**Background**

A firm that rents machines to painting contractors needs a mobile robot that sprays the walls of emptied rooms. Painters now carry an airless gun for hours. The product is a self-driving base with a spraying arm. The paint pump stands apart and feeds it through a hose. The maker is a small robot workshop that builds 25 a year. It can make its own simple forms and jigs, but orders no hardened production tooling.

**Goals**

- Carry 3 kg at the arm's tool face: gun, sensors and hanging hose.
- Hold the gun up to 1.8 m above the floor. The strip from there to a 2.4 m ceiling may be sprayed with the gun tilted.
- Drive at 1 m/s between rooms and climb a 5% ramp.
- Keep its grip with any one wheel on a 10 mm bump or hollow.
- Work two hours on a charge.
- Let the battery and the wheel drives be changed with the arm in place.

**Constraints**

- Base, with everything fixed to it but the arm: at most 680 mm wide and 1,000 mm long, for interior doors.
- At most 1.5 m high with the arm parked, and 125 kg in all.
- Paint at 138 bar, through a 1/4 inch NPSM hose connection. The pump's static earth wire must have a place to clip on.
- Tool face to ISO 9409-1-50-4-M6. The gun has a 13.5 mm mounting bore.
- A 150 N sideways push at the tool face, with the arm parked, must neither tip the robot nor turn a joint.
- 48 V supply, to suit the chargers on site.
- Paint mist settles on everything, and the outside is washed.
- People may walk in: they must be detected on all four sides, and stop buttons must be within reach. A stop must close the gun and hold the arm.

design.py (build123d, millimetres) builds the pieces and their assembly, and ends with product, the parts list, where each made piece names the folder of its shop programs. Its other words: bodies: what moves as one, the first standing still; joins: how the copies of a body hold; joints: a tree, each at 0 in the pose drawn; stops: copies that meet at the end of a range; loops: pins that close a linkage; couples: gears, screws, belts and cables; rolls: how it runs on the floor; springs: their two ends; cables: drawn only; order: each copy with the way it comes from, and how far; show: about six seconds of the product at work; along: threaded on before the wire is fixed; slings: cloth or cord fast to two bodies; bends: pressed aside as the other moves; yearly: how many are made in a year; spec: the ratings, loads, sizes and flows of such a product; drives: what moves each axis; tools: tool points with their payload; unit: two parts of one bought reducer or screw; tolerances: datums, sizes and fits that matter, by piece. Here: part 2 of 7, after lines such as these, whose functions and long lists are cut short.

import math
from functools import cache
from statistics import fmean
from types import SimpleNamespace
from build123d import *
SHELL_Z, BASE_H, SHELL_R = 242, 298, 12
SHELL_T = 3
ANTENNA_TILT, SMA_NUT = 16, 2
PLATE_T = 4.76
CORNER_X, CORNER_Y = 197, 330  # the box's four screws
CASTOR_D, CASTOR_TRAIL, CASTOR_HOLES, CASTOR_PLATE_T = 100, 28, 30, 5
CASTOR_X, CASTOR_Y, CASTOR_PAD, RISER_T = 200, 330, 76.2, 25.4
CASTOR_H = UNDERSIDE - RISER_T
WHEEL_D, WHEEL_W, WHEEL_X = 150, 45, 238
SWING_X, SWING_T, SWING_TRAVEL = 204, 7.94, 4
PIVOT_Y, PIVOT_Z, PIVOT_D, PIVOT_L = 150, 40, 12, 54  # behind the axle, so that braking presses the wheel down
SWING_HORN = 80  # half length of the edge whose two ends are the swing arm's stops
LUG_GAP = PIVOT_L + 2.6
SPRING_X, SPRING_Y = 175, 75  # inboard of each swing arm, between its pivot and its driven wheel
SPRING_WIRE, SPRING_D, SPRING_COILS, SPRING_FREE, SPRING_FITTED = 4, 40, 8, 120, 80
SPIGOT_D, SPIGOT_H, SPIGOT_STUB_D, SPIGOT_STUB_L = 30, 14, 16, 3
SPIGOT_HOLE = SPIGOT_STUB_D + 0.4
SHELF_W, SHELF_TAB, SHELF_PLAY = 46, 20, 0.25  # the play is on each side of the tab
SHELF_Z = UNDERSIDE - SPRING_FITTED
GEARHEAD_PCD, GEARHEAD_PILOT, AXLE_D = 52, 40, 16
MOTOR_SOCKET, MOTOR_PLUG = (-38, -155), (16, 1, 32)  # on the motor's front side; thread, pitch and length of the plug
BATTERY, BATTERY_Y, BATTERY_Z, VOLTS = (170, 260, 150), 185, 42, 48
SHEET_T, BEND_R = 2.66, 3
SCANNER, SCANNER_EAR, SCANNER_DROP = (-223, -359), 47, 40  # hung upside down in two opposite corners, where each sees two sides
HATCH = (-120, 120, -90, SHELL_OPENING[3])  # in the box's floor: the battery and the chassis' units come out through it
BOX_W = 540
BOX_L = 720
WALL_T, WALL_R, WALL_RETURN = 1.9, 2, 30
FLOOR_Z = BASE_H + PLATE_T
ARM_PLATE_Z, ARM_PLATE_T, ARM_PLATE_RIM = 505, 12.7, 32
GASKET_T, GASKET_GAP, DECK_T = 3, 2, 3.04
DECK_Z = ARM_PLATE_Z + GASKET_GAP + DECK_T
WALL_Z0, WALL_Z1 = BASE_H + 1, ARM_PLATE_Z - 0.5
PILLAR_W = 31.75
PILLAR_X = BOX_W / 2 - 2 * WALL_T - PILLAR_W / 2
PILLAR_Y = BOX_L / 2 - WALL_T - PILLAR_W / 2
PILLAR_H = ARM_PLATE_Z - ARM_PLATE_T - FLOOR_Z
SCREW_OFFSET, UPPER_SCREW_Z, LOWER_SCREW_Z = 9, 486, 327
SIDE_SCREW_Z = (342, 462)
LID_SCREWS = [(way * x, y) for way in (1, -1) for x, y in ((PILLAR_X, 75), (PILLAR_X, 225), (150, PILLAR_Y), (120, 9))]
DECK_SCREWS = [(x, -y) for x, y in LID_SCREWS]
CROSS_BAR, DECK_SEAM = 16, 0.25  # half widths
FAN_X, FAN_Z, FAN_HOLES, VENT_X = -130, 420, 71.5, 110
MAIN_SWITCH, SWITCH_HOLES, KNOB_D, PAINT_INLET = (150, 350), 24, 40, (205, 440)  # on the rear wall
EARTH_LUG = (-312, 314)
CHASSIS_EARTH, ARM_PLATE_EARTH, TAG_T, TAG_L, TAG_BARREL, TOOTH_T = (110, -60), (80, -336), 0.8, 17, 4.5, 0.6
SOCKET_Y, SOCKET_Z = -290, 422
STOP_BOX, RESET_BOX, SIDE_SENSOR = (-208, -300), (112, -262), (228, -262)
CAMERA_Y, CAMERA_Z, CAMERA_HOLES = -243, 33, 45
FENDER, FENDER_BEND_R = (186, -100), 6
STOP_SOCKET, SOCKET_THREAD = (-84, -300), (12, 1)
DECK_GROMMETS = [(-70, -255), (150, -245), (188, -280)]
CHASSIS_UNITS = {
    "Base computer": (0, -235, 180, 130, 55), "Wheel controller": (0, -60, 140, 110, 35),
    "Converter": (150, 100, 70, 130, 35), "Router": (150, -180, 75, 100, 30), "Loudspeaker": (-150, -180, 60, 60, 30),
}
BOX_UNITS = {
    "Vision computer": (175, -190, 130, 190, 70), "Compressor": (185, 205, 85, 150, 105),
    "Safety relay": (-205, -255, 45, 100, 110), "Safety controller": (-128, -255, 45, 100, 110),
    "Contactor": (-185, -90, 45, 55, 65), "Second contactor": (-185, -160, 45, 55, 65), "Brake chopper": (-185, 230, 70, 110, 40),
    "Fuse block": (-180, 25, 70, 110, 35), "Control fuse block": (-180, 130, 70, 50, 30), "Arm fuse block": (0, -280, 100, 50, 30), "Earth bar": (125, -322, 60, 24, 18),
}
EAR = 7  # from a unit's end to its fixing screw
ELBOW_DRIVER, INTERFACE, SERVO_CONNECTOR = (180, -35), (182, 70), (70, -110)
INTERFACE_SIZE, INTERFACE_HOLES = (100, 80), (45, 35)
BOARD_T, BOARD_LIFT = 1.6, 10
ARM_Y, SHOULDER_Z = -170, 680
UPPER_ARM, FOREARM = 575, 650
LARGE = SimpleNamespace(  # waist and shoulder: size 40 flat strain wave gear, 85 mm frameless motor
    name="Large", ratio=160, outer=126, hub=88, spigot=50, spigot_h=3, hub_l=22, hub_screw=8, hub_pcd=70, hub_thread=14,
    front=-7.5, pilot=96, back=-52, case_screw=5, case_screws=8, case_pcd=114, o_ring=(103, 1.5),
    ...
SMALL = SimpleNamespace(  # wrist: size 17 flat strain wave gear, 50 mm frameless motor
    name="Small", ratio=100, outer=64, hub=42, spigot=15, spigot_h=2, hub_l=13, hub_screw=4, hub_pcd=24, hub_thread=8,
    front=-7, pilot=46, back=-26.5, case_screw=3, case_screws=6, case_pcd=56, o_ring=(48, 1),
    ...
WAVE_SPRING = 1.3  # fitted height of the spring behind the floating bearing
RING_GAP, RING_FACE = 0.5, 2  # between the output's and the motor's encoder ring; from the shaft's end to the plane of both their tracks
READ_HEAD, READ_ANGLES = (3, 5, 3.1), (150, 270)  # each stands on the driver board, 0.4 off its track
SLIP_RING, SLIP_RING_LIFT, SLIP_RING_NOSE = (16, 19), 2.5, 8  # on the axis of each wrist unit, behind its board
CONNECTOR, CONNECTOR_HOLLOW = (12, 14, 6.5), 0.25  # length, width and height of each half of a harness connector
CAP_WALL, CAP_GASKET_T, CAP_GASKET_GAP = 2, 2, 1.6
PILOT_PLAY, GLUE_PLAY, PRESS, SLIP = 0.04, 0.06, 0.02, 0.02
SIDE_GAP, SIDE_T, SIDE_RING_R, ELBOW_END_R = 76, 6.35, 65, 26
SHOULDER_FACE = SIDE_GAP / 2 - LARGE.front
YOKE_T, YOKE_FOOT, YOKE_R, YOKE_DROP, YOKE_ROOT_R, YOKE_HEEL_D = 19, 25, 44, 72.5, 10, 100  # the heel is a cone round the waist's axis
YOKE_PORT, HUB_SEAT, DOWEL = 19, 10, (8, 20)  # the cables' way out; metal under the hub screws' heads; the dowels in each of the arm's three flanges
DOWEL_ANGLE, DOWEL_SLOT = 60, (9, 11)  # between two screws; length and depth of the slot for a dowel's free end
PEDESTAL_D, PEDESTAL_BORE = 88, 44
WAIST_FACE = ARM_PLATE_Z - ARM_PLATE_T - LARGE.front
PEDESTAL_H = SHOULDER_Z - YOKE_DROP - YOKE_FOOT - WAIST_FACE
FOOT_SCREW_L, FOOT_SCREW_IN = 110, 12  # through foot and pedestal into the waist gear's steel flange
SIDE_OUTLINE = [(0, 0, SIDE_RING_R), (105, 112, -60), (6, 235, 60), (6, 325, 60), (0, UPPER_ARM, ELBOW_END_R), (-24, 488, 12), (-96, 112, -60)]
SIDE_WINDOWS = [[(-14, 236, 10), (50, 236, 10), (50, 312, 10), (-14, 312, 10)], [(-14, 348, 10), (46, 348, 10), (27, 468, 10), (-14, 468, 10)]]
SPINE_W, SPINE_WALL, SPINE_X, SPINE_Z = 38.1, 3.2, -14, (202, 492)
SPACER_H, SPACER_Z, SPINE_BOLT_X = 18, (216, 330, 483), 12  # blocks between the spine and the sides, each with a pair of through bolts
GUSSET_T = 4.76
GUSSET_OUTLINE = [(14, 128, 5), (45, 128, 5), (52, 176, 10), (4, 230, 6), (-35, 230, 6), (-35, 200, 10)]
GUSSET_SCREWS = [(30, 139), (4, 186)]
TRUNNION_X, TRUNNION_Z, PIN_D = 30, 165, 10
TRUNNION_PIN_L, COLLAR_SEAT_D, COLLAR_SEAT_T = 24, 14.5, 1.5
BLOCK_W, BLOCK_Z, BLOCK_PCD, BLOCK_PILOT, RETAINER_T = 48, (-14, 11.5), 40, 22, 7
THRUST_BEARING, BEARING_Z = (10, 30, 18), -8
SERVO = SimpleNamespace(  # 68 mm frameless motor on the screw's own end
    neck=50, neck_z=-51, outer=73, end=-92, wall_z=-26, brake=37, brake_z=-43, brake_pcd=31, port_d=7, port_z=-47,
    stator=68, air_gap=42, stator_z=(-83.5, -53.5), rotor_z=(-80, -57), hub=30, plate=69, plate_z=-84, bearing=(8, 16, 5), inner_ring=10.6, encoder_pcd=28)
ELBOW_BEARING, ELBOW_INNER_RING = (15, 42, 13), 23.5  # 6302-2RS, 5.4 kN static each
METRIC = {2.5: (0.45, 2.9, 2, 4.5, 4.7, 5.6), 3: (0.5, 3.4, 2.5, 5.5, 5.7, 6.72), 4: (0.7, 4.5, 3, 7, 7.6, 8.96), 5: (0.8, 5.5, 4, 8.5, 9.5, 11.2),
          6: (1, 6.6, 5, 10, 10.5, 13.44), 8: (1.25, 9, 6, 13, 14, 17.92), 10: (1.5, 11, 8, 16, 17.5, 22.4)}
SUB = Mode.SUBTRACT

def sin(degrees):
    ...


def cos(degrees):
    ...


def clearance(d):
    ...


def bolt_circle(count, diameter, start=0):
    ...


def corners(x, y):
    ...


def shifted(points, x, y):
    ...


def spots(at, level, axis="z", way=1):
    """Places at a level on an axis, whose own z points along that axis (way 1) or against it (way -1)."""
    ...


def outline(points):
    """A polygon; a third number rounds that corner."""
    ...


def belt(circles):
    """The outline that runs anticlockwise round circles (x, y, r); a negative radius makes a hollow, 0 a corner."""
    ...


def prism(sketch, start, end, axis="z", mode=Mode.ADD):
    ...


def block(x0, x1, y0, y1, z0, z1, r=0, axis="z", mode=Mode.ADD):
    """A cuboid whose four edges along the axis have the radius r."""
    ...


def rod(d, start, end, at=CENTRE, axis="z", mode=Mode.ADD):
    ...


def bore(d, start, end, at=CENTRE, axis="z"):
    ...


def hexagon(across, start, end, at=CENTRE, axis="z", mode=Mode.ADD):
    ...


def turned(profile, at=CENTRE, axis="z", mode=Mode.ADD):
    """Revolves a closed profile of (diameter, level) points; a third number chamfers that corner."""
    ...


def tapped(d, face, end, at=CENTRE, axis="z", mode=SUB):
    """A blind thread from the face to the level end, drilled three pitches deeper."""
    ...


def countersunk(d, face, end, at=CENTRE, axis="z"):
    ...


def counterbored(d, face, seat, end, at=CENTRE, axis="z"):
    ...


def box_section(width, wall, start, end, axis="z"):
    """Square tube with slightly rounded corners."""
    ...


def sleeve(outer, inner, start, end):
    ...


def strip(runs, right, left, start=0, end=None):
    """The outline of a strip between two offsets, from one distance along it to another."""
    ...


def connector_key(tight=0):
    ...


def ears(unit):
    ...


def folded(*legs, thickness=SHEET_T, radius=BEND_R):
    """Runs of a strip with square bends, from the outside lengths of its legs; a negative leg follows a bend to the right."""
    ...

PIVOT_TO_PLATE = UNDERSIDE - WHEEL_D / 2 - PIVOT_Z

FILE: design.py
@cache
def make_swing_arm():
    top = PIVOT_Z + (PIVOT_TO_PLATE - SWING_HORN * sin(SWING_TRAVEL)) / cos(SWING_TRAVEL)
    pad_y, pad_z = CASTOR_Y - CASTOR_PAD / 2, CASTOR_H - WHEEL_D / 2
    slot, shelf_z = SHELF_TAB / 2 + SHELF_PLAY, SHELF_Z - WHEEL_D / 2
    with BuildPart() as part:
        prism(outline([(-42, -42, 40), (40, -42, 30), (PIVOT_Y + 20, 0, 60), (pad_y - 40, pad_z - 20, 20), (pad_y - 2, pad_z - 16), (pad_y, pad_z), (pad_y, pad_z + SWING_T), (CASTOR_Y + 10, pad_z + SWING_T),
                       (CASTOR_Y + 10, pad_z + SWING_T + 3), (PIVOT_Y + SWING_HORN, top), (PIVOT_Y - SWING_HORN, top), (15, 42, 20), (-42, 42, 40)]), -SWING_T / 2, SWING_T / 2, "x")
        bore(22.4, -SWING_T, SWING_T, [(PIVOT_Y, PIVOT_Z)], "x")
        bore(GEARHEAD_PILOT + 0.3, -SWING_T, SWING_T, axis="x")
        bore(clearance(5), -SWING_T, SWING_T, bolt_circle(4, GEARHEAD_PCD, 45), "x")
        block(-SWING_T, SWING_T, SPRING_Y - slot, SPRING_Y + slot, shelf_z - SWING_T, shelf_z + 2 * SHELF_PLAY, mode=SUB)
    return part.part


@cache
def make_spring_shelf():
    """The spring stands on z = 0; the tab, along x, is welded into the swing arm's slot."""
    half, tab, arm = SHELF_W / 2, SHELF_TAB / 2, SWING_X - SWING_T / 2 - SPRING_X
    side = [(arm + SWING_T, tab, 1), (arm, tab), (arm, half), (-half, half, SPRING_D / 2)]
    with BuildPart() as part:
        prism(outline(side + [(x, -y, *r) for x, y, *r in side[::-1]]), -SWING_T, 0)
        bore(SPIGOT_HOLE, -SWING_T, 0)
    return part.part


@cache
def make_spring_spigot():
    """Centres one end of a spring. Its stub is plug-welded from the far side of the plate, and the weld is dressed flush."""
    with BuildPart() as part:
        turned([(0, -SPIGOT_STUB_L), (SPIGOT_STUB_D, -SPIGOT_STUB_L, 0.5), (SPIGOT_STUB_D, 0), (SPIGOT_D, 0), (SPIGOT_D, SPIGOT_H, 2), (0, SPIGOT_H)])
    return part.part


def make_suspension_spring():
    """Compression spring with closed and ground ends, between shelf and chassis plate; drawn as a tube of its fitted length"""
    return sleeve(SPRING_D, SPRING_D - 2 * SPRING_WIRE, 0, SPRING_FITTED)


@cache
def make_pivot_tube():
    half = PIVOT_L / 2
    with BuildPart() as part:
        turned([(PIVOT_D + 2, -half, 0.5), (22, -half, 0.5), (22, half, 0.5), (PIVOT_D + 2, half, 0.5)])
    return part.part


PIN_GRIP = LUG_GAP + 2 * PLATE_T + 0.4


@cache
def make_pivot_pin():
    d = PIVOT_D - 0.04
    with BuildPart() as part:
        turned([(0, 3), (18, 3, 0.5), (18, 0), (d, 0), (d, -PIN_GRIP), (10, -PIN_GRIP), (10, -PIN_GRIP - 1.3), (d, -PIN_GRIP - 1.3), (d, -PIN_GRIP - 5, 1), (0, -PIN_GRIP - 5)])
    return part.part


@cache
def make_castor_pad():
    with BuildPart() as part:
        block(-CASTOR_PAD / 2, CASTOR_PAD / 2, -CASTOR_PAD / 2, CASTOR_PAD / 2, 0, SWING_T, 6)
        bore(6, 0, SWING_T, corners(CASTOR_HOLES, CASTOR_HOLES))
    return part.part


@cache
def make_castor_riser():
    with BuildPart() as part:
        block(-CASTOR_PAD / 2, CASTOR_PAD / 2, -CASTOR_PAD / 2, CASTOR_PAD / 2, -RISER_T / 2, RISER_T / 2)
        bore(clearance(6), -RISER_T, RISER_T, corners(CASTOR_HOLES, CASTOR_HOLES))
    return part.part


HUB_FACE = WHEEL_X - WHEEL_W / 2 - SWING_X + SWING_T / 2
HUB_L = 37


@cache
def make_gearmotor():
    with BuildPart() as part:
        turned([(0, 4), (GEARHEAD_PILOT, 4, 0.5), (GEARHEAD_PILOT, 0), (62, 0), (62, -65), (56, -65), (56, -180, 3), (0, -180)])
        block(-30, 30, -30, 30, -140, -65, 6)
        y, z = MOTOR_SOCKET
        block(-11, 11, y, -22, z - 11, z + 11, 2)
        rod(MOTOR_PLUG[0], y - 8, y, [(0, z)], "y")
        bore(AXLE_D + 0.1, -24, 4)
        bore(30.2, -24.1, -15.9)
        bore(5, -10, 0, bolt_circle(4, GEARHEAD_PCD, 45))
    return part.part


@cache
def make_motor_plug():
    """Its ring screws on to the motor's socket, which ends on z = 0."""
    d, _, length = MOTOR_PLUG
    with BuildPart() as part:
        turned([(0, 0), (d, 0), (d, -7), (d + 4, -7, 0.5), (d + 4, 6, 0.5), (d, 6), (d, length - 10), (11, length), (0, length)])
    return part.part


@cache
def make_gearmotor_shaft():
    end = HUB_FACE + HUB_L - 0.5
    with BuildPart() as part:
        turned([(0, -24), (30, -24), (30, -16), (AXLE_D, -16), (AXLE_D, 4.2), (22, 4.2), (22, HUB_FACE), (AXLE_D, HUB_FACE), (AXLE_D, end, 0.5), (0, end)])
        block(-2.5, 2.5, 0, AXLE_D / 2 + 2, HUB_FACE + 3, end - 3)
        bore(6, end - 16, end)
    return part.part


@cache
def make_wheel_hub():
    far = HUB_FACE + WHEEL_W
    with BuildPart() as part:
        turned([(AXLE_D + 0.02, HUB_FACE, 0.5), (40, HUB_FACE), (44, HUB_FACE + 16), (110, HUB_FACE + 16), (114, HUB_FACE), (124, HUB_FACE), (124, far), (114, far),
                (110, far - 20), (44, far - 20), (40, HUB_FACE + HUB_L), (AXLE_D + 0.02, HUB_FACE + HUB_L)])
        block(-2.52, 2.52, 0, AXLE_D / 2 + 2.3, HUB_FACE, far, mode=SUB)
    return part.part


@cache
def make_tyre():
    with BuildPart() as part:
        turned([(124, HUB_FACE), (WHEEL_D, HUB_FACE, 4), (WHEEL_D, HUB_FACE + WHEEL_W, 4), (124, HUB_FACE + WHEEL_W)])
    return part.part


CASTOR_AXLE_Z = CASTOR_D / 2 - CASTOR_H


@cache
def make_castor_plate():
    with BuildPart() as part:
        block(-38, 38, -38, 38, -CASTOR_PLATE_T, 0, 6)
        turned([(0, 0), (60, 0), (60, -12), (16, -12), (16, -21.1), (28, -21.1), (28, -25), (0, -25)])
        bore(clearance(6), -CASTOR_PLATE_T, 0, corners(CASTOR_HOLES, CASTOR_HOLES))
    return part.part


@cache
def make_castor_fork():
    with BuildPart() as part:
        rod(60, -21, -12.05)
        for x in (-21, 17):
            prism(belt([(-21, -21, 0), (CASTOR_TRAIL, CASTOR_AXLE_Z, 13), (21, -21, 0)]), x, x + 4, "x")
        rod(12, -23, 23, [(CASTOR_TRAIL, CASTOR_AXLE_Z)], "x")
        bore(16.1, -21, -12)
    return part.part


@cache
def make_castor_wheel():
    with BuildPart() as part:
        turned([(12.1, -16.9), (26, -16.9), (28, -6), (74, -6), (78, -16), (CASTOR_D, -16, 5), (CASTOR_D, 16, 5), (78, 16), (74, 6), (28, 6), (26, 16.9), (12.1, 16.9)])
    return part.part


# ======== Bought electrical units

def make_battery():
    width, length, height = BATTERY
    with BuildPart() as part:
        block(-width / 2, width / 2, -length / 2, length / 2, 0, height, 6)
        block(-30, 30, -115, -65, height, height + 16, 2)
    return part.part


@cache
def make_unit(length, width, height, fins=0):
    """A cased unit with two fixing ears, a row of terminals along its front edge and cooling fins on top."""
    with BuildPart() as part:
        block(-length / 2, length / 2, -width / 2, width / 2, 0, height, 3)
        block(-length / 2 - 2 * EAR, length / 2 + 2 * EAR, -10, 10, 0, 2, 3)
        block(5 - length / 2, length / 2 - 5, -width / 2, 14 - width / 2, height - 8, height, mode=SUB)
        for k in range(fins):
            x = (k - (fins - 1) / 2) * (length - 16) / fins
            block(x - 3, x + 3, 22 - width / 2, width / 2, height - 10, height, mode=SUB)
        bore(clearance(4), 0, 2, ears((0, 0, length)))
    return part.part


def make_compressor():
    length, width, height = BOX_UNITS["Compressor"][2:]
    with BuildPart() as part:
        block(-length / 2 - 2 * EAR, length / 2 + 2 * EAR, -width / 2, width / 2, 0, 2, 5)
        block(-20, 20, -60, 60, 2, 20)
        rod(62, -width / 2, 20, [(0, 40)], "y")
        block(-30, 30, 20, width / 2, 10, 70, 10, "y")
        for z in range(70, height, 7):
            rod(44, z, z + 4, [(0, 48)])
        rod(32, 70, height, [(0, 48)])
        bore(clearance(4), 0, 2, ears((0, 0, length)))
    return part.part


@cache
def make_scanner():
    with BuildPart() as part:
        block(-40, 40, -40, 40, 0, 40, 8)
        block(-54, 54, -10, 10, 0, 2, 3)
        turned([(0, 40), (62, 40), (72, 66), (76, 66), (76, 74, 2), (0, 74)])
        bore(clearance(4), 0, 2, bolt_circle(2, 2 * SCANNER_EAR))
    return part.part


@cache
def make_antenna_socket():
    with BuildPart() as part:
        hexagon(11, -SHELL_T - 3, -SHELL_T)
        rod(6.35, -SHELL_T, SMA_NUT + 6)
        rod(5, -SHELL_T - 12, -SHELL_T - 3)
    return part.part


def antenna(blade):
    """A hinged antenna on its SMA foot; blade is its outline from the hinge, or None for an upright rod."""
    with BuildPart() as part:
        turned([(0, 0), (11, 0), (11, 14), (9.5, 16), (9.5, 22), (0, 22)] if blade else [(0, 0), (12, 0), (12, 28), (10.5, 32), (9.5, 204, 2), (0, 204)])
        if blade:
            prism(Pos(0, 21) * Rot(0, 0, ANTENNA_TILT) * outline(blade), -4, 4, "y")
        bore(6.35, 0, 7)
    return part.part


def make_whip_antenna():
    return antenna([(-5, -4.5, 3), (180, -3.5, 2), (180, 3.5, 2), (-5, 4.5, 3)])


def make_paddle_antenna():
    return antenna([(-13, -17, 3), (121, -20, 3), (121, -12), (138, -12, 2), (138, -1, 2), (121, -1), (121, 10, 3), (-13, 8, 3)])


def make_rod_antenna():
    return antenna(None)


# ======== Equipment box

PILLARS = [(x, y, 0 if x > 0 else 180) for x, y in corners(PILLAR_X, PILLAR_Y)] + [(x, y, 0) for x, y in ((PILLAR_X, 0), (-PILLAR_X, 0), (SCREW_OFFSET, PILLAR_Y), (SCREW_OFFSET, -PILLAR_Y))]
PILLAR_SPOTS = [p[:2] for p in PILLARS]
END_WALL_SCREWS = [(0, UPPER_SCREW_Z)] + [(way * x, z) for way in (1, -1) for x, z in ((PILLAR_X - SCREW_OFFSET, UPPER_SCREW_Z), (PILLAR_X + SCREW_OFFSET, LOWER_SCREW_Z))]
BOX_UNIT_SCREWS = [p for unit in BOX_UNITS.values() for p in ears(unit)]
BOX_BOARD_SPOTS = shifted(bolt_circle(3, LARGE.spacer_pcd, 60), *ELBOW_DRIVER) + shifted(corners(*INTERFACE_HOLES), *INTERFACE)
INNER_W, INNER_L = PILLAR_X + PILLAR_W / 2, PILLAR_Y + PILLAR_W / 2


def make_box_floor():
    with BuildPart() as part:
        block(-INNER_W, INNER_W, -INNER_L, INNER_L, BASE_H, FLOOR_Z, 3)
        block(*HATCH, BASE_H, FLOOR_Z, 20, mode=SUB)
        bore(12, BASE_H, FLOOR_Z, ears(CHASSIS_UNITS["Base computer"]))
        bore(clearance(10), BASE_H, FLOOR_Z, corners(CORNER_X, CORNER_Y))
        countersunk(6, BASE_H, FLOOR_Z, PILLAR_SPOTS)
        bore(4, BASE_H, FLOOR_Z, BOX_UNIT_SCREWS)
        bore(3, BASE_H, FLOOR_Z, BOX_BOARD_SPOTS)
    return part.part


@cache
def make_pillar():
    half = PILLAR_W / 2
    with BuildPart() as part:
        block(-half, half, -half, half, 0, PILLAR_H)
        tapped(6, 0, 17)
        tapped(8, PILLAR_H, PILLAR_H - 15)
        bore(5, -half, half, [(-SCREW_OFFSET, UPPER_SCREW_Z - FLOOR_Z), (SCREW_OFFSET, LOWER_SCREW_Z - FLOOR_Z)], "y")
        bore(5, -half, half, [(0, z - FLOOR_Z) for z in SIDE_SCREW_Z], "x")
    return part.part


def case_holes(j):
    return bolt_circle(j.case_screws, j.case_pcd, 180 / j.case_screws)


def make_arm_plate():
    """The box's top frame, with a cross that carries the waist unit."""
    z0, x1, y1, arm = ARM_PLATE_Z - ARM_PLATE_T, INNER_W - ARM_PLATE_RIM, INNER_L - ARM_PLATE_RIM, 45
    with BuildPart() as part:
        block(-INNER_W, INNER_W, -INNER_L, INNER_L, z0, ARM_PLATE_Z, 3)
        block(-x1, x1, CROSS_BAR, y1, z0, ARM_PLATE_Z, 15, mode=SUB)
        for way in (1, -1):
            for near, far in ((ARM_Y - arm, -y1), (ARM_Y + arm, -CROSS_BAR)):
                step = math.copysign(25, far - near)
                window = [(arm, far, 8), (arm, near + step, 8), (arm + 25, near, 8), (x1, near, 8), (x1, far, 8)]
                prism(outline([(way * x, y, r) for x, y, r in window]), z0, ARM_PLATE_Z, mode=SUB)
        turned([(0, z0), (LARGE.pilot + 1, z0), (LARGE.pilot, z0 + 0.5), (LARGE.pilot, ARM_PLATE_Z), (0, ARM_PLATE_Z)], [(0, ARM_Y)], mode=SUB)
        counterbored(5, ARM_PLATE_Z, z0 + SIDE_T, z0, shifted(case_holes(LARGE), 0, ARM_Y))
        countersunk(8, ARM_PLATE_Z, z0, PILLAR_SPOTS)
        bore(5, z0, ARM_PLATE_Z, DECK_SCREWS + LID_SCREWS)
        bore(4, z0, ARM_PLATE_Z, [ARM_PLATE_EARTH])
    return part.part


def make_deck_gasket():
    z1 = ARM_PLATE_Z + GASKET_T
    with BuildPart() as part:
        block(0.5 - BOX_W / 2, BOX_W / 2 - 0.5, 0.5 - BOX_L / 2, BOX_L / 2 - 0.5, ARM_PLATE_Z, z1, 4)
        for y0, y1 in ((8 - PILLAR_Y, -CROSS_BAR), (CROSS_BAR, PILLAR_Y - 8)):
            block(8 - PILLAR_X, PILLAR_X - 8, y0, y1, ARM_PLATE_Z, z1, 4, mode=SUB)
        bore(6, ARM_PLATE_Z, z1, DECK_SCREWS + LID_SCREWS)
    return part.part


STOP_BOX_SCREWS, RESET_BOX_SCREWS, SENSOR_SCREWS = [(-14, -14), (14, 14)], [(-16, 0), (16, 0)], [(-4, -8), (-4, 8)]
UNDER_DECK_SCREWS = shifted(STOP_BOX_SCREWS, *STOP_BOX) + shifted(RESET_BOX_SCREWS, *RESET_BOX) + shifted(SENSOR_SCREWS, *SIDE_SENSOR)
BRACKET_FOOT, FOOT_HOLE = 44, 34
BRACKET_SCREWS, FENDER_SCREWS = [(x, CAMERA_Y - FOOT_HOLE) for x in (-36, 36)], [(FENDER[0] + x, FENDER[1] - FOOT_HOLE) for x in (-9, 9)]
GROMMET_HOLE, WIPER_HOLE = 14, PEDESTAL_D + 6


def make_deck():
    z0 = DECK_Z - DECK_T
    with BuildPart() as part:
        block(-BOX_W / 2, BOX_W / 2, -BOX_L / 2, -DECK_SEAM, z0, DECK_Z, 5)
        bore(WIPER_HOLE, z0, DECK_Z, [(0, ARM_Y)])
        bore(clearance(5), z0, DECK_Z, DECK_SCREWS)
        bore(clearance(4), z0, DECK_Z, UNDER_DECK_SCREWS)
        bore(3, z0, DECK_Z, BRACKET_SCREWS + FENDER_SCREWS)
        bore(GROMMET_HOLE, z0, DECK_Z, DECK_GROMMETS)
        bore(SOCKET_THREAD[0], z0, DECK_Z, [STOP_SOCKET])
    return part.part


def make_deck_lid():
    """Comes off with the arm in place, and opens the way to the battery."""
    with BuildPart() as part:
        block(-BOX_W / 2, BOX_W / 2, DECK_SEAM, BOX_L / 2, DECK_Z - DECK_T, DECK_Z, 5)
        bore(clearance(5), DECK_Z - DECK_T, DECK_Z, LID_SCREWS)
    return part.part


END_WALL_RUNS = folded(WALL_RETURN, BOX_W, WALL_RETURN, thickness=WALL_T, radius=WALL_R)
FAN_SCREWS = shifted(corners(FAN_HOLES / 2, FAN_HOLES / 2), FAN_X, FAN_Z)
INLET_HOLES = [(0, -10), (0, 10)]
INLET_SCREWS = shifted([(v, u) for u, v in INLET_HOLES], *PAINT_INLET)
SWITCH_SCREWS = shifted(corners(SWITCH_HOLES, SWITCH_HOLES), *MAIN_SWITCH)


def end_wall(rear):
    """Built from the edge of one return: x runs toward the wall's outer face, y across the box."""
    face = (WALL_RETURN - WALL_T, WALL_RETURN)

    def across(points):
        return [(BOX_W / 2 + (-x if rear else x), z) for x, z in points]

    with BuildPart() as part:
        prism(strip(END_WALL_RUNS, 0, WALL_T), WALL_Z0, WALL_Z1)
        bore(6, *face, across(END_WALL_SCREWS), "x")
        bore(6, 0, BOX_W, [(WALL_RETURN - BOX_L / 2 + PILLAR_Y, z) for z in SIDE_SCREW_Z], "y")
        if rear:
            for y, z in across([(x, FAN_Z + 10 * k) for x in (FAN_X, VENT_X) for k in range(-3, 4)]):
                block(*face, y - 29, y + 29, z - 3, z + 3, 2.9, "x", SUB)
            bore(clearance(4), *face, across(FAN_SCREWS + INLET_SCREWS + SWITCH_SCREWS), "x")
            bore(KNOB_D + 2, *face, across([MAIN_SWITCH]), "x")
    return part.part


def make_front_wall():
    return end_wall(rear=False)


def make_rear_wall():
    return end_wall(rear=True)


SOCKET_SCREWS = shifted([(0, -18), (0, 18)], SOCKET_Y, SOCKET_Z)
SIDE_WALL_SCREWS = [(y, z) for y in (-PILLAR_Y, 0, PILLAR_Y) for z in SIDE_SCREW_Z]


def side_wall(socket):
    half = BOX_L / 2 - WALL_T - WALL_R
    with BuildPart() as part:
        block(0, WALL_T, -half, half, WALL_Z0, WALL_Z1, 1, "x")
        bore(6, 0, WALL_T, SIDE_WALL_SCREWS, "x")
        if socket:
            bore(clearance(4), 0, WALL_T, [*SOCKET_SCREWS, EARTH_LUG], "x")
            bore(20, 0, WALL_T, [(SOCKET_Y, SOCKET_Z)], "x")
    return part.part


def make_left_wall():
    return side_wall(socket=False)


def make_right_wall():
    return side_wall(socket=True)


CAMERA_BRACKET_RUNS = folded(BRACKET_FOOT + SHEET_T, 50)
FENDER_RUNS = folded(BRACKET_FOOT + PLATE_T, 100, thickness=PLATE_T, radius=FENDER_BEND_R)


def make_camera_bracket():
    with BuildPart() as part:
        prism(strip(CAMERA_BRACKET_RUNS, 0, SHEET_T), -47, 47)
        bore(clearance(3), 0, SHEET_T, [(BRACKET_FOOT - FOOT_HOLE, z) for z in (-36, 36)], "y")
        bore(clearance(3), BRACKET_FOOT, BRACKET_FOOT + SHEET_T, [(CAMERA_Z, way * CAMERA_HOLES / 2) for way in (1, -1)], "x")
    return part.part


def make_hose_fender():
    """Keeps the hanging paint hose off the fittings on the deck."""
    with BuildPart() as part:
        prism(strip(FENDER_RUNS, 0, PLATE_T), -60, 18)
        prism(outline([(0, -18), (18, -18, 10), (104, -56, 14), (96, -24, 14), (50, 18, 10), (0, 18)]), 0, 60, "x", Mode.INTERSECT)
        bore(clearance(3), 0, PLATE_T, [(BRACKET_FOOT - FOOT_HOLE, z) for z in (-9, 9)], "y")
    return part.part


def make_deck_camera():
    with BuildPart() as part:
        block(-45, 45, -25, 0, -12.5, 12.5, 12, "y")
        block(-39, 39, -25, -23, -9, 9, 8.5, "y", SUB)
        bore(3, -5, 0, [(way * CAMERA_HOLES / 2, 0) for way in (1, -1)], "y")
    return part.part

def make_camera_glass():
    with BuildPart() as part:
        block(-39, 39, -25, -23, -9, 9, 8.5, "y")
        bore(7, -25, -24.4, [(-28, 0), (-8, 0), (12, 0), (28, 0)], "y")
    return part.part


def make_stop_base():
    with BuildPart() as part:
        block(-38, 38, -36, 36, 0, 30, 8)
        bore(4, 0, 8, STOP_BOX_SCREWS)
        bore(16, 29, 38, [(0, 13)], "x")
    return part.part


def make_stop_lid():
    with BuildPart() as part:
        block(-38, 38, -36, 36, 30, 48, 8)
        fillet(part.edges().group_by(Axis.Z)[-1], 6)
        bore(22, 30, 48)
    return part.part


def make_stop_button():
    with BuildPart() as part:
        turned([(0, 30), (22, 30), (22, 48), (24, 48), (22, 66), (27, 68), (27, 78, 2.5), (0, 78)])
    return part.part


def make_gland():
    with BuildPart() as part:
        rod(16, -8, 0)
        hexagon(19, 0, 3.5)
        turned([(0, 3.5), (15.2, 3.5), (15.2, 5.5), (21.2, 5.5), (21.2, 19), (15.2, 25), (0, 25)])
        bore(9, -8, 25)
    return part.part


def make_deck_socket():
    with BuildPart() as part:
        rod(SOCKET_THREAD[0], -10, 0)
        hexagon(16, 0, 3)
        rod(14, 3, 17)
        rod(12, -16, 0, [(0, 10)], "x")
    return part.part


def make_reset_base():
    with BuildPart() as part:
        block(-27, 27, -18, 18, 0, 14, 3)
        block(-31, -27, -10, 18, 0, 48)
        bore(4, 0, 8, RESET_BOX_SCREWS)
    return part.part


def make_reset_box():
    with BuildPart() as part:
        block(-27, 27, -20, 20, 14, 48, 6, "y")
        chamfer(part.faces().sort_by(Axis.Y)[0].edges(), 2)
        bore(14, -20, -12, [(-3, 31)], "y")
        bore(12, 19, 27, [(-4, 31)], "x")
    return part.part


def make_reset_button():
    with BuildPart() as part:
        turned([(0, -12), (14, -12), (14, -20), (17, -20), (17, -27, 1.5), (0, -27)], [(-3, 31)], "y")
    return part.part


def make_restart_button():
    with BuildPart() as part:
        turned([(0, 19), (12, 19), (12, 27), (16, 27), (16, 29, 0.5), (11, 29), (11, 32, 1), (0, 32)], [(-4, 31)], "x")
    return part.part


def make_side_sensor():
    with BuildPart() as part:
        block(-12, 6, -14, 14, 0, 46, 2)
        turned([(0, 6), (26, 6), (26, 32, 1.5), (18, 32), (18, 30), (0, 30)], [(0, 30)], "x")
        bore(4, 0, 8, SENSOR_SCREWS)
    return part.part


def make_wall_socket():
    with BuildPart() as part:
        prism(outline([(0, -27), (46, -22, 4), (36, 27, 6), (0, 27)]), -28, 28, "y")
        bore(4, 0, 8, shifted(SOCKET_SCREWS, -SOCKET_Y, -SOCKET_Z), "x")
        bore(16, -28, -12, [(19, 0)])
    return part.part


def make_socket_plug():
    with BuildPart() as part:
        turned([(0, -12), (16, -12), (16, -38), (27, -52), (25, -62), (11, -70), (9, -80), (0, -80)])
    return part.part


def make_charge_plug():
    """The end of the charging lead with its dust cover, parked on a pad of hook tape."""
    with BuildPart() as part:
        block(0, 17, -18, 18, -20, 20, 5, "y")
        for y in (-10, 0, 10):
            block(15.5, 17, y - 1, y + 1, -20, 20, mode=SUB)
    return part.part


def make_earth_lug():
    """Takes the clip of the pump's static earth wire."""
    with BuildPart() as part:
        block(0, 8, -6, 6, -11, 11, 2, "x")
        prism(belt([(8, -10, 0), (17, -2, 7), (8, 10, 0)]), -2.5, 2.5, "y")
        bore(7, -3, 3, [(16, -2)], "y")
        bore(4, 0, 7, axis="x")
    return part.part


@cache
def make_earth_tag():
    """Crimped ring terminal, whose teeth bite through the coat; they are left out"""
    with BuildPart() as part:
        prism(belt([(0, 0, 4.5), (TAG_L - 7, 0, 1.5)]), 0, TAG_T)
        rod(TAG_BARREL, TAG_L - 8, TAG_L, [(0, TAG_BARREL / 2 + 0.2)], "x")
        bore(4.3, 0, TAG_T)
    return part.part


def make_plug_pad():
    with BuildPart() as part:
        block(0, 4, -15, 15, -14, 14, 2, "x")
    return part.part


def make_fan():
    with BuildPart() as part:
        block(-40, 40, -40, 40, 0, 25, 4)
        bore(76, 0, 25)
        rod(32, 0, 24)
        for k in range(7):
            add(Rot(0, 0, 360 * k / 7) * Pos(25, 0, 12) * Rot(35, 0, 0) * Solid.make_box(22, 16, 1, Plane((-11, -8, 0))))
        block(-39, 39, -2, 2, 0, 3)
        bore(4, 0, 25, corners(FAN_HOLES / 2, FAN_HOLES / 2))
    return part.part


def make_filter_mat():
    """One lies outside the fan, which blows in through it, and one over the outlet, so that no paint mist gets in with the fan off either."""
    with BuildPart() as part:
        block(-42, 42, -42, 42, 0, 8, 4)
        bore(9, 0, 8, corners(FAN_HOLES / 2, FAN_HOLES / 2))
    return part.part


def make_main_switch():
    with BuildPart() as part:
        block(-30, 30, -30, 30, -45, 0, 4)
        bore(8.1, -30.1, 0)
        prism(outline([(-2, -2), (16, -2), (16, 16, 14), (-2, 16)]), -14.1, -9.9, mode=SUB)
        bore(4, -10, 0, corners(SWITCH_HOLES, SWITCH_HOLES))
    return part.part


def make_switch_knob():
    """With its spindle, whose contact arm has a quarter turn between on and off."""
    with BuildPart() as part:
        turned([(0, -30), (8, -30), (8, 0.1), (KNOB_D, 0.1), (KNOB_D - 3, 14), (0, 14)])
        block(-17, 17, -5, 5, 14, 26, 3)
        block(0, 14, -2, 2, -14, -10)
    return part.part


def make_paint_inlet():
    """Elbow block for the pump's hose, 1/4 inch NPSM at both ends; z points out of the wall."""
    with BuildPart() as part:
        block(-11, 11, -18, 18, 0, 34, 2)
        rod(13.5, 34, 48)
        rod(13.5, -34, -18, [(0, 22)], "y")
        bore(6, 17, 48)
        bore(5, -34, 0, [(0, 22)], "y")
        bore(4, 0, 9, INLET_HOLES)
    return part.part


def make_interface_board():
    with BuildPart() as part:
        length, width = INTERFACE_SIZE
        block(-length / 2, length / 2, -width / 2, width / 2, 0, BOARD_T, 3)
        bore(3.2, 0, BOARD_T, corners(*INTERFACE_HOLES))
    return part.part


# ======== Joint unit, in two sizes j

def hub_holes(j):
    return bolt_circle(6, j.hub_pcd, 30)


HUB_DOWELS = bolt_circle(2, LARGE.hub_pcd, DOWEL_ANGLE)


def plate_holes(j):
    return bolt_circle(3, j.plate_pcd)


def brake_holes(j):
    return bolt_circle(3, j.brake_pcd)


def spacer_holes(j):
    return bolt_circle(3, j.spacer_pcd, 60)


def lead_holes(j):
    """The stator's three leads rise through these, straight to their pads on the driver board."""
    return bolt_circle(3, j.lead_pcd, 90)


def shaft_end_d(j):
    return j.bearing[0] - 1


def rotor_seat_d(j):
    return j.inner_ring - 0.4


def make_gear_case(j):
    """Circular spline and the outer ring of the crossed roller bearing."""
    inside, race, (ring, cord) = j.hub + 0.2, 1.14 * j.hub, j.o_ring
    with BuildPart() as part:
        turned([(inside, j.front + 2.5), (j.pilot - PILOT_PLAY, j.front + 2.5, 0.4), (j.pilot - PILOT_PLAY, j.front), (j.outer, j.front, 0.5), (j.outer, j.back, 0.5),
                (ring + 2.7 * cord, j.back), (ring + 2.7 * cord, j.back + 0.78 * cord), (ring, j.back + 0.78 * cord), (ring, j.back), (j.nose, j.back), (j.nose, j.nose_z + 0.3),
                (inside, j.nose_z + 0.3), (inside, -j.hub_l + 0.95), (race + 0.1, -j.hub_l + 0.95), (race + 0.1, -0.65 * j.hub_l + 0.05), (inside, -0.65 * j.hub_l + 0.05)])
        bore(clearance(j.case_screw), j.back, j.front, case_holes(j))
    return part.part


def make_gear_output(j):
    """Output flange with the bearing's inner ring and the flexspline cup."""
    race, spigot, inside = 1.14 * j.hub, j.spigot - PILOT_PLAY, j.tube + GLUE_PLAY
    with BuildPart() as part:
        turned([(inside, j.spigot_h), (spigot, j.spigot_h, 0.4), (spigot, 0), (j.hub, 0, 0.4), (j.hub, -0.65 * j.hub_l), (race, -0.65 * j.hub_l), (race, 1 - j.hub_l),
                (j.hub, 1 - j.hub_l), (j.hub, j.wave[0]), (j.hub - 1.4, j.wave[0]), (j.hub - 1.4, -j.hub_l), (inside, -j.hub_l)])
        bore(j.hub_screw, -j.hub_thread, 0, hub_holes(j))
        if j is LARGE:
            bore(DOWEL[0], -DOWEL[1] / 2, 0, HUB_DOWELS)
    return part.part


def seal_z(j):
    """The rear face of the seal that keeps the gear's grease out of the motor."""
    return j.bearing_z[0] + j.bearing[2] + 0.5


def shaft_end_z(j):
    return j.brake_z - 2.5


def make_wave_generator(j):
    """Dished over the seal's boss. It comes loose, and is pressed against the shaft's shoulder before the gear goes over it."""
    (z0, z1), (h0, h1), rim, dish = j.wave, j.wave_hub, j.hub - 1.6, j.seal[1] + 6
    with BuildPart() as part:
        turned([(dish, z0), (rim, z0), (rim, z1, 0.3), (dish - 4, z1), (dish - 4, h1), (shaft_end_d(j), h1), (shaft_end_d(j), h0), (dish, h0)])
    return part.part


def make_housing(j):
    seat, shoulder = j.bearing[1] + SLIP, j.bearing_z[0] + j.bearing[2]  # H7
    nose, step, seal, stop = j.nose - PILOT_PLAY, j.stator - 4, j.seal[1], seal_z(j) + j.seal[2]
    with BuildPart() as part:
        turned([(seal - 3, stop + 1), (seal + 4, stop + 1, 0.3), (seal + 4, j.nose_z), (nose, j.nose_z, 0.5), (nose, j.back), (j.outer, j.back, 0.5), (j.outer, j.end, 0.5),
                (j.stator, j.end, 0.5), (j.stator, j.stator_z[1]), (step, j.stator_z[1]), (step, j.bearing_z[0]), (seat, j.bearing_z[0], 0.3), (seat, shoulder),
                (seal, shoulder, 0.3), (seal, stop), (seal - 3, stop)])
        if j is LARGE:
            bore(j.case_screw, j.end, j.back, case_holes(j))
        else:
            tapped(j.case_screw, j.back, j.back - 9, case_holes(j))
        tapped(j.screw, j.end, j.end + 7.5, plate_holes(j))
    return part.part


def make_stator(j):
    """Lamination stack with its end turns."""
    (z0, z1), (r0, r1), outer = j.stator_z, j.rotor_z, j.stator - GLUE_PLAY
    with BuildPart() as part:
        turned([(j.air_gap, r0), (j.air_gap + 4, r0), (j.air_gap + 4, z0, 1), (outer - 3, z0, 1), (outer - 3, r0), (outer, r0), (outer, z1), (j.air_gap + 4, z1, 1), (j.air_gap + 4, r1), (j.air_gap, r1)])
    return part.part


def make_rotor(j):
    return sleeve(j.air_gap - 1, rotor_seat_d(j) + GLUE_PLAY, *j.rotor_z)


def make_rotor_shaft(j):
    """Its ends are s6 in the H7 bores of wave generator and brake hub, and counterbored for the cable tube's seal and bearing.
    The encoder ring's seat leads the brake's hub on; the bearing's pocket has room for what that hub closes it by."""
    ends, journal, seat, width = shaft_end_d(j) + j.hub_press, j.bearing[0] + 0.01, rotor_seat_d(j), j.bearing[2]
    front, rear, collar, (shoulder, tip), end = j.bearing_z[0], j.bearing_z[1] + width, j.rotor_z[1], j.wave_hub, shaft_end_z(j)
    pocket, floors = j.tube_bearing[1], (end + j.tube_bearing[2], tip - j.tube_seal[2])
    with BuildPart() as part:
        turned([(pocket, tip, 0.2), (ends, tip, 0.3), (ends, shoulder), (journal, shoulder, 0.15), (journal, front), (seat, front), (seat, collar + 2), (seat + 3, collar + 2),
                (seat + 3, collar), (seat, collar), (seat, rear), (journal, rear), (journal, j.plate_z - 0.5, 0.15), (ends, j.plate_z - 0.5), (ends, j.brake_z - 0.5),
                (shaft_end_d(j), j.brake_z - 0.5), (shaft_end_d(j), end, 0.3), (pocket + PILOT_PLAY, end, 0.2), (pocket + PILOT_PLAY, floors[0]), (j.bore, floors[0]), (j.bore, floors[1]), (pocket, floors[1])])
    return part.part


def make_bearing_plate(j):
    """The rear bearing slides in it, against a wave spring; the front one alone locates the rotor."""
    seat, lip, floor = j.bearing[1] + SLIP, j.bearing[1] - 4, j.bearing_z[1] - WAVE_SPRING  # H7
    spigot, face, rim = j.stator - PILOT_PLAY, j.bearing_z[1] + j.bearing[2], j.plate
    with BuildPart() as part:
        turned([(seat, face, 0.3), (spigot, face, 0.5), (spigot, j.end), (rim, j.end, 0.3), (rim, j.plate_z, 0.3), (lip, j.plate_z), (lip, floor), (seat, floor)])
        bore(clearance(j.screw), j.plate_z, j.end, plate_holes(j))
        bore(j.screw, j.plate_z, face, brake_holes(j) + spacer_holes(j))
        bore(j.lead + 0.2, j.plate_z, face, lead_holes(j))
    return part.part


def make_wave_spring(j):
    return sleeve(j.bearing[1] - 0.3, j.bearing[1] - 4, j.bearing_z[1] - WAVE_SPRING, j.bearing_z[1])  # at its fitted height


def make_brake(j):
    """Coil, springs and armature round the friction disc."""
    inside, gap = j.bearing[0] + 4, j.brake_pcd - 2 * j.screw - 1
    with BuildPart() as part:
        turned([(inside, j.plate_z), (j.brake, j.plate_z), (j.brake, j.brake_z, 0.5), (inside, j.brake_z), (inside, j.plate_z - 3.7), (gap, j.plate_z - 3.7), (gap, j.plate_z - 1.3), (inside, j.plate_z - 1.3)])
        bore(clearance(j.screw), j.brake_z, j.plate_z, brake_holes(j))
    return part.part


def make_brake_disc(j):
    hub, disc, face = j.bearing[0] + 3, j.brake_pcd - 2 * j.screw - 2, j.plate_z - 0.5
    with BuildPart() as part:
        turned([(shaft_end_d(j), face), (hub, face), (hub, face - 1), (disc, face - 1), (disc, face - 3), (hub, face - 3), (hub, j.brake_z - 0.5), (shaft_end_d(j), j.brake_z - 0.5)])
    return part.part


def tube_end_z(j):
    return shaft_end_z(j) - RING_FACE


def make_motor_encoder(j):
    """Its rim reaches round the output's ring, so that both tracks lie in one plane."""
    inside, rim, outside, seat = shaft_end_d(j) + GLUE_PLAY, j.rings[0] + 2 * RING_GAP, j.rings[1], j.brake_z - 0.5
    with BuildPart() as part:
        turned([(inside, seat), (outside, seat), (outside, tube_end_z(j)), (rim, tube_end_z(j)), (rim, shaft_end_z(j)), (inside, shaft_end_z(j))])
    return part.part


def make_output_encoder(j):
    """Its hub stops on the inner ring of the tube's bearing."""
    inside, hub, face = j.tube + SLIP, j.tube_ring, shaft_end_z(j)
    with BuildPart() as part:
        turned([(inside, face), (hub, face), (hub, face - RING_GAP), (j.rings[0], face - RING_GAP), (j.rings[0], tube_end_z(j)), (inside, tube_end_z(j))])
    return part.part


def read_spots(j):
    """Radius and angle of the output's read head, and of the motor's."""
    return [((d - READ_HEAD[0]) / 2, angle) for d, angle in zip(j.rings, READ_ANGLES)]


@cache
def make_read_head():
    width, length, height = READ_HEAD
    with BuildPart() as part:
        block(-width / 2, width / 2, -length / 2, length / 2, 0, height, 0.3)
    return part.part


SLIP_RING_Z = SMALL.board_z - BOARD_T - SLIP_RING_LIFT


def make_slip_ring():
    """The case with the brushes. Its fork straddles one of the cap's spacers, and so it follows its rotor's axis without turning."""
    (d, length), front, fork, slot = SLIP_RING, SLIP_RING_Z, -SMALL.spacer_pcd / 2, METRIC[SMALL.screw][3] / 2 + 0.05
    rear = front - length
    with BuildPart() as part:
        turned([(SMALL.passage + 0.1, front), (d, front, 0.5), (d, rear), (0, rear), (0, rear + 2), (10.1, rear + 2), (10.1, front - 2), (SMALL.passage + 0.1, front - 2)])
        block(fork - 3, 1 - d / 2, -4.5, 4.5, rear, rear + 1.5)
        block(fork - 3, fork + 3, -slot, slot, rear, rear + 1.5, mode=SUB)
    return part.part


def make_slip_ring_rotor():
    """Its hollow nose is bonded into the cable tube."""
    nose, tip, front, rear = SMALL.passage - GLUE_PLAY, tube_end_z(SMALL) + SLIP_RING_NOSE, SLIP_RING_Z - 2.05, SLIP_RING_Z - SLIP_RING[1] + 2.05
    with BuildPart() as part:
        turned([(4.2, tip), (nose, tip, 0.3), (nose, front), (10, front), (10, rear), (0, rear), (0, SLIP_RING_Z), (4.2, SLIP_RING_Z)])
    return part.part


def make_cable_tube(j):
    """Bonded into the gear's output up to its collar; its rear end slides in a bearing inside the rotor shaft."""
    d, top = j.tube - 0.01, j.spigot_h + 1.2  # g6
    with BuildPart() as part:
        turned([(j.passage, top, 0.3), (j.tube + 2.5, top, 0.2), (j.tube + 2.5, j.spigot_h), (d, j.spigot_h), (d, tube_end_z(j), 0.3), (j.passage, tube_end_z(j), 0.3)])
    return part.part


def make_driver_board(j):
    """It lies face down in its unit. The motor's leads and the unit's own short supply leads are soldered in on the bench."""
    hole, pitch = j.wire
    pairs = [(j.terminal_r * cos(a) + v * sin(a), v * cos(a) - j.terminal_r * sin(a)) for a in j.terminals for v in (pitch / 2, -pitch / 2)]
    with BuildPart() as part:
        rod(j.board, 0, BOARD_T)
        bore(j.board_hole, 0, BOARD_T)
        bore(j.screw + 0.2, 0, BOARD_T, spacer_holes(j))
        bore(hole, 0, BOARD_T, pairs + [(x, -y) for x, y in lead_holes(j)])
    return part.part


def make_cap(j):
    rim, inside, floor = j.plate_z - CAP_GASKET_GAP, j.plate - 2 * CAP_WALL, j.cap_z + CAP_WALL
    with BuildPart() as part:
        turned([(inside, rim), (j.plate, rim), (j.plate, j.cap_z, 2), (0, j.cap_z), (0, floor), (inside, floor)])
        bore(clearance(j.screw), j.cap_z, floor, spacer_holes(j))
        if j is LARGE:
            bore(j.tube, j.cap_z, floor)
        bore(j.port_d, j.plate / 2 - 6, j.plate / 2, [(0, j.port_z)], "x")
    return part.part


def make_cap_gasket(j):
    return sleeve(j.plate, j.plate - 2 * CAP_WALL, j.plate_z - CAP_GASKET_T, j.plate_z)


def make_port_bush(j):
    d, seat = j.port_d, -CAP_WALL - 0.1 - (j.port_d / 2 + 0.5) ** 2 / (j.plate - 2 * CAP_WALL)
    with BuildPart() as part:
        turned([(d - 1.7, 1.5), (d + 3, 1.5, 0.6), (d + 3, 0), (d, 0), (d, seat), (d + 1, seat), (d - 0.5, seat - 1.5), (d - 1.7, seat - 1.5)])
    return part.part


PANEL_PLUG = Pos(CONNECTOR[2] / 2, 0, CONNECTOR[0]) * Rot(0, -90, 0)


def make_panel_socket():
    """Snaps into a large unit's port; its leads run on to the board."""
    length, width, height = CONNECTOR
    with BuildPart() as part:
        add(make_port_bush(LARGE))
        block(-height / 2 - 1, height / 2 + 1, -width / 2, width / 2, 1, length, 1)
        extrude(PANEL_PLUG * (Plane.YZ * connector_key()), 5, dir=(0, 0, -1), mode=SUB)
    return part.part


def make_blanking_plug():
    d = LARGE.tube
    with BuildPart() as part:
        turned([(0, -1), (d + 4, -1), (d + 4, 0), (d, 0), (d, CAP_WALL), (d + 1, CAP_WALL), (d - 1, CAP_WALL + 2), (0, CAP_WALL + 2)])
    return part.part


# ======== Pedestal and shoulder

YOKE_PORT_Z = -YOKE_DROP - YOKE_FOOT / 2
FOOT_SEAT_Z = WAIST_FACE - FOOT_SCREW_IN + FOOT_SCREW_L - SHOULDER_Z


def dowel_slots():
    """The pilot centres a flange. These slots point at it, so that the dowels only clock the flange and bear its torque."""
    with BuildSketch() as sketch:
        with PolarLocations(LARGE.hub_pcd / 2, len(HUB_DOWELS), DOWEL_ANGLE):
            SlotOverall(DOWEL_SLOT[0], DOWEL[0] + PILOT_PLAY)
    return sketch.sketch


def make_pedestal():
    """Clamped between the waist's output and the yoke; its top repeats that output's face."""
    (d, length), top, spigot, recess = DOWEL, PEDESTAL_H + LARGE.spigot_h, LARGE.spigot - PILOT_PLAY, LARGE.spigot_h + 1
    with BuildPart() as part:
        turned([(LARGE.spigot, 0, 0.5), (PEDESTAL_D, 0, 0.5), (PEDESTAL_D, PEDESTAL_H, 0.5), (spigot, PEDESTAL_H), (spigot, top, 0.5), (PEDESTAL_BORE, top, 0.5),
                (PEDESTAL_BORE, recess), (LARGE.spigot, recess)])
        bore(clearance(8), 0, PEDESTAL_H, hub_holes(LARGE))
        prism(dowel_slots(), 0, DOWEL_SLOT[1], mode=SUB)
        reamed, floor = PEDESTAL_H - length / 2 - 1, PEDESTAL_H - length / 2 - 2
        turned([(0, PEDESTAL_H), (d, PEDESTAL_H), (d, reamed), (d - 0.3, reamed), (d - 0.3, floor), (0, floor - 0.3 * (d - 0.3))], HUB_DOWELS, mode=SUB)
    return part.part


def make_waist_wiper():
    """Its lip presses on the deck."""
    d = PEDESTAL_D
    with BuildPart() as part:
        turned([(d - 2, 2.5), (d - 2, 8), (d + 8, 8), (d + 8, 4.5), (d + 4, 3.8), (d + 16, 0.6), (d + 15, -0.4)])
    return part.part


def yoke_outline(axis):
    """Seen along x: the foot, the leg, and the radius between them; along y, the leg; along z, the foot."""
    bottom, outside = -YOKE_DROP - YOKE_FOOT, SHOULDER_FACE + YOKE_T
    if axis == "x":
        return outline([(-YOKE_R, bottom), (outside, bottom), (outside, YOKE_R), (SHOULDER_FACE, YOKE_R), (SHOULDER_FACE, -YOKE_DROP, YOKE_ROOT_R), (-YOKE_R, -YOKE_DROP)])
    side, end = (YOKE_R, bottom) if axis == "y" else (-YOKE_R, outside)
    return belt([(side, end, 0), (0, 0, YOKE_R), (-side, end, 0)])


def make_shoulder_yoke():
    """Milled from solid: a foot on the pedestal, and a leg that takes the shoulder unit's output."""
    bottom, outside = -YOKE_DROP - YOKE_FOOT, SHOULDER_FACE + YOKE_T
    with BuildPart() as part:
        prism(yoke_outline("x"), -YOKE_R, YOKE_R, "x")
        prism(yoke_outline("y"), -YOKE_R, outside, "y", Mode.INTERSECT)
        prism(yoke_outline("z"), bottom, YOKE_R, "z", Mode.INTERSECT)
        turned([(YOKE_HEEL_D, bottom), (YOKE_HEEL_D + 2 * YOKE_R, bottom), (YOKE_HEEL_D + 2 * YOKE_R, bottom + YOKE_R)], mode=SUB)
        bore(LARGE.spigot, SHOULDER_FACE, outside, axis="y")
        counterbored(8, outside, SHOULDER_FACE + HUB_SEAT, SHOULDER_FACE, hub_holes(LARGE), "y")
        prism(dowel_slots().mirror(Plane.YZ), SHOULDER_FACE, outside, "y", SUB)
        bore(LARGE.spigot, bottom, -YOKE_DROP)
        counterbored(8, YOKE_ROOT_R - YOKE_DROP, FOOT_SEAT_Z, bottom, hub_holes(LARGE))
        prism(dowel_slots(), bottom, bottom + DOWEL_SLOT[1], mode=SUB)
        bore(YOKE_PORT, -YOKE_R, 0, [(0, YOKE_PORT_Z)], "x")
    return part.part


# ======== Upper arm

SPINE_BOLTS = [(SPINE_X + way * SPINE_BOLT_X, z) for z in SPACER_Z for way in (1, -1)]
TRUNNION = [(TRUNNION_X, TRUNNION_Z)]


def arm_side(way):
    """way 1: the side that sits on the gear's pilot; way -1: the side behind the shoulder housing."""
    inner, outer = way * SIDE_GAP / 2, way * (SIDE_GAP / 2 + SIDE_T)
    with BuildPart() as part:
        prism(belt(SIDE_OUTLINE), inner, outer, "y")
        for window in SIDE_WINDOWS:
            prism(outline(window), inner, outer, "y", SUB)
        if way > 0:
            bore(LARGE.pilot, inner, outer, axis="y")
            countersunk(5, outer, inner, case_holes(LARGE), "y")
            countersunk(6, outer, inner, SPINE_BOLTS[2:], "y")
        else:
            bore(LARGE.plate + 0.4, inner, outer, axis="y")
            bore(clearance(5), inner, outer, case_holes(LARGE), "y")
            bore(clearance(6), inner, outer, SPINE_BOLTS[2:], "y")
        bore(ELBOW_BEARING[0], inner, outer, [(0, UPPER_ARM)], "y")
        bore(PIN_D, inner, outer, TRUNNION, "y")
        bore(COLLAR_SEAT_D, outer - way * COLLAR_SEAT_T, outer, TRUNNION, "y")
        bore(5, inner, outer, GUSSET_SCREWS, "y")
        bore(clearance(6), inner, outer, SPINE_BOLTS[:2], "y")
    return part.part


def make_right_arm_side():
    return arm_side(1)


def make_left_arm_side():
    return arm_side(-1)


@cache
def make_gusset():
    with BuildPart() as part:
        prism(outline(GUSSET_OUTLINE), 0, GUSSET_T, "y")
        bore(PIN_D, 0, GUSSET_T, TRUNNION, "y")
        bore(clearance(5), 0, GUSSET_T, GUSSET_SCREWS, "y")
        bore(clearance(6), 0, GUSSET_T, SPINE_BOLTS[:2], "y")
    return part.part


@cache
def make_trunnion_pin():
    d, collar, z0, z1 = PIN_D - 0.03, COLLAR_SEAT_D - 0.5, -GUSSET_T - COLLAR_SEAT_T + 0.1, -GUSSET_T - 0.1
    with BuildPart() as part:
        turned([(0, 0), (d, 0, 0.5), (d, z1), (collar, z1), (collar, z0), (d, z0), (d, -TRUNNION_PIN_L, 1), (0, -TRUNNION_PIN_L)])
    return part.part


def make_spine():
    with BuildPart() as part:
        box_section(SPINE_W, SPINE_WALL, *SPINE_Z)
        bore(clearance(6), -SPINE_W, SPINE_W, shifted(SPINE_BOLTS, -SPINE_X, 0), "y")
    return part.part


@cache
def make_arm_spacer():
    """Bolted up with the spine and both sides, so that the spine's closed section takes the arm's twist."""
    with BuildPart() as part:
        block(-SPINE_W / 2, SPINE_W / 2, -SPACER_H / 2, SPACER_H / 2, 0, (SIDE_GAP - SPINE_W) / 2, 2)
        bore(clearance(6), 0, SIDE_GAP, [(SPINE_BOLT_X, 0), (-SPINE_BOLT_X, 0)])
    return part.part


@cache
def make_buffer():
    with BuildPart() as part:
        turned([(0, 0), (16, 0), (16, -5, 1.5), (0, -5)])
    return part.part


# ======== Elbow actuator: z runs along the screw, from the trunnions

EAR_HALF = SIDE_GAP / 2 - 1.2
BEARING_TOP = BEARING_Z + THRUST_BEARING[2]
BLOCK_SCREWS, SERVO_BRAKE_SCREWS, SERVO_ENCODER_SCREWS = bolt_circle(4, BLOCK_PCD, 45), bolt_circle(3, SERVO.brake_pcd), bolt_circle(2, SERVO.encoder_pcd, 90)
END_PLATE_SCREWS = [Rot(0, 0, angle) * spots([(0, (SERVO.end + SERVO.plate_z) / 2)], SERVO.outer / 2, "x")[0] for angle in (60, 180, 300)]
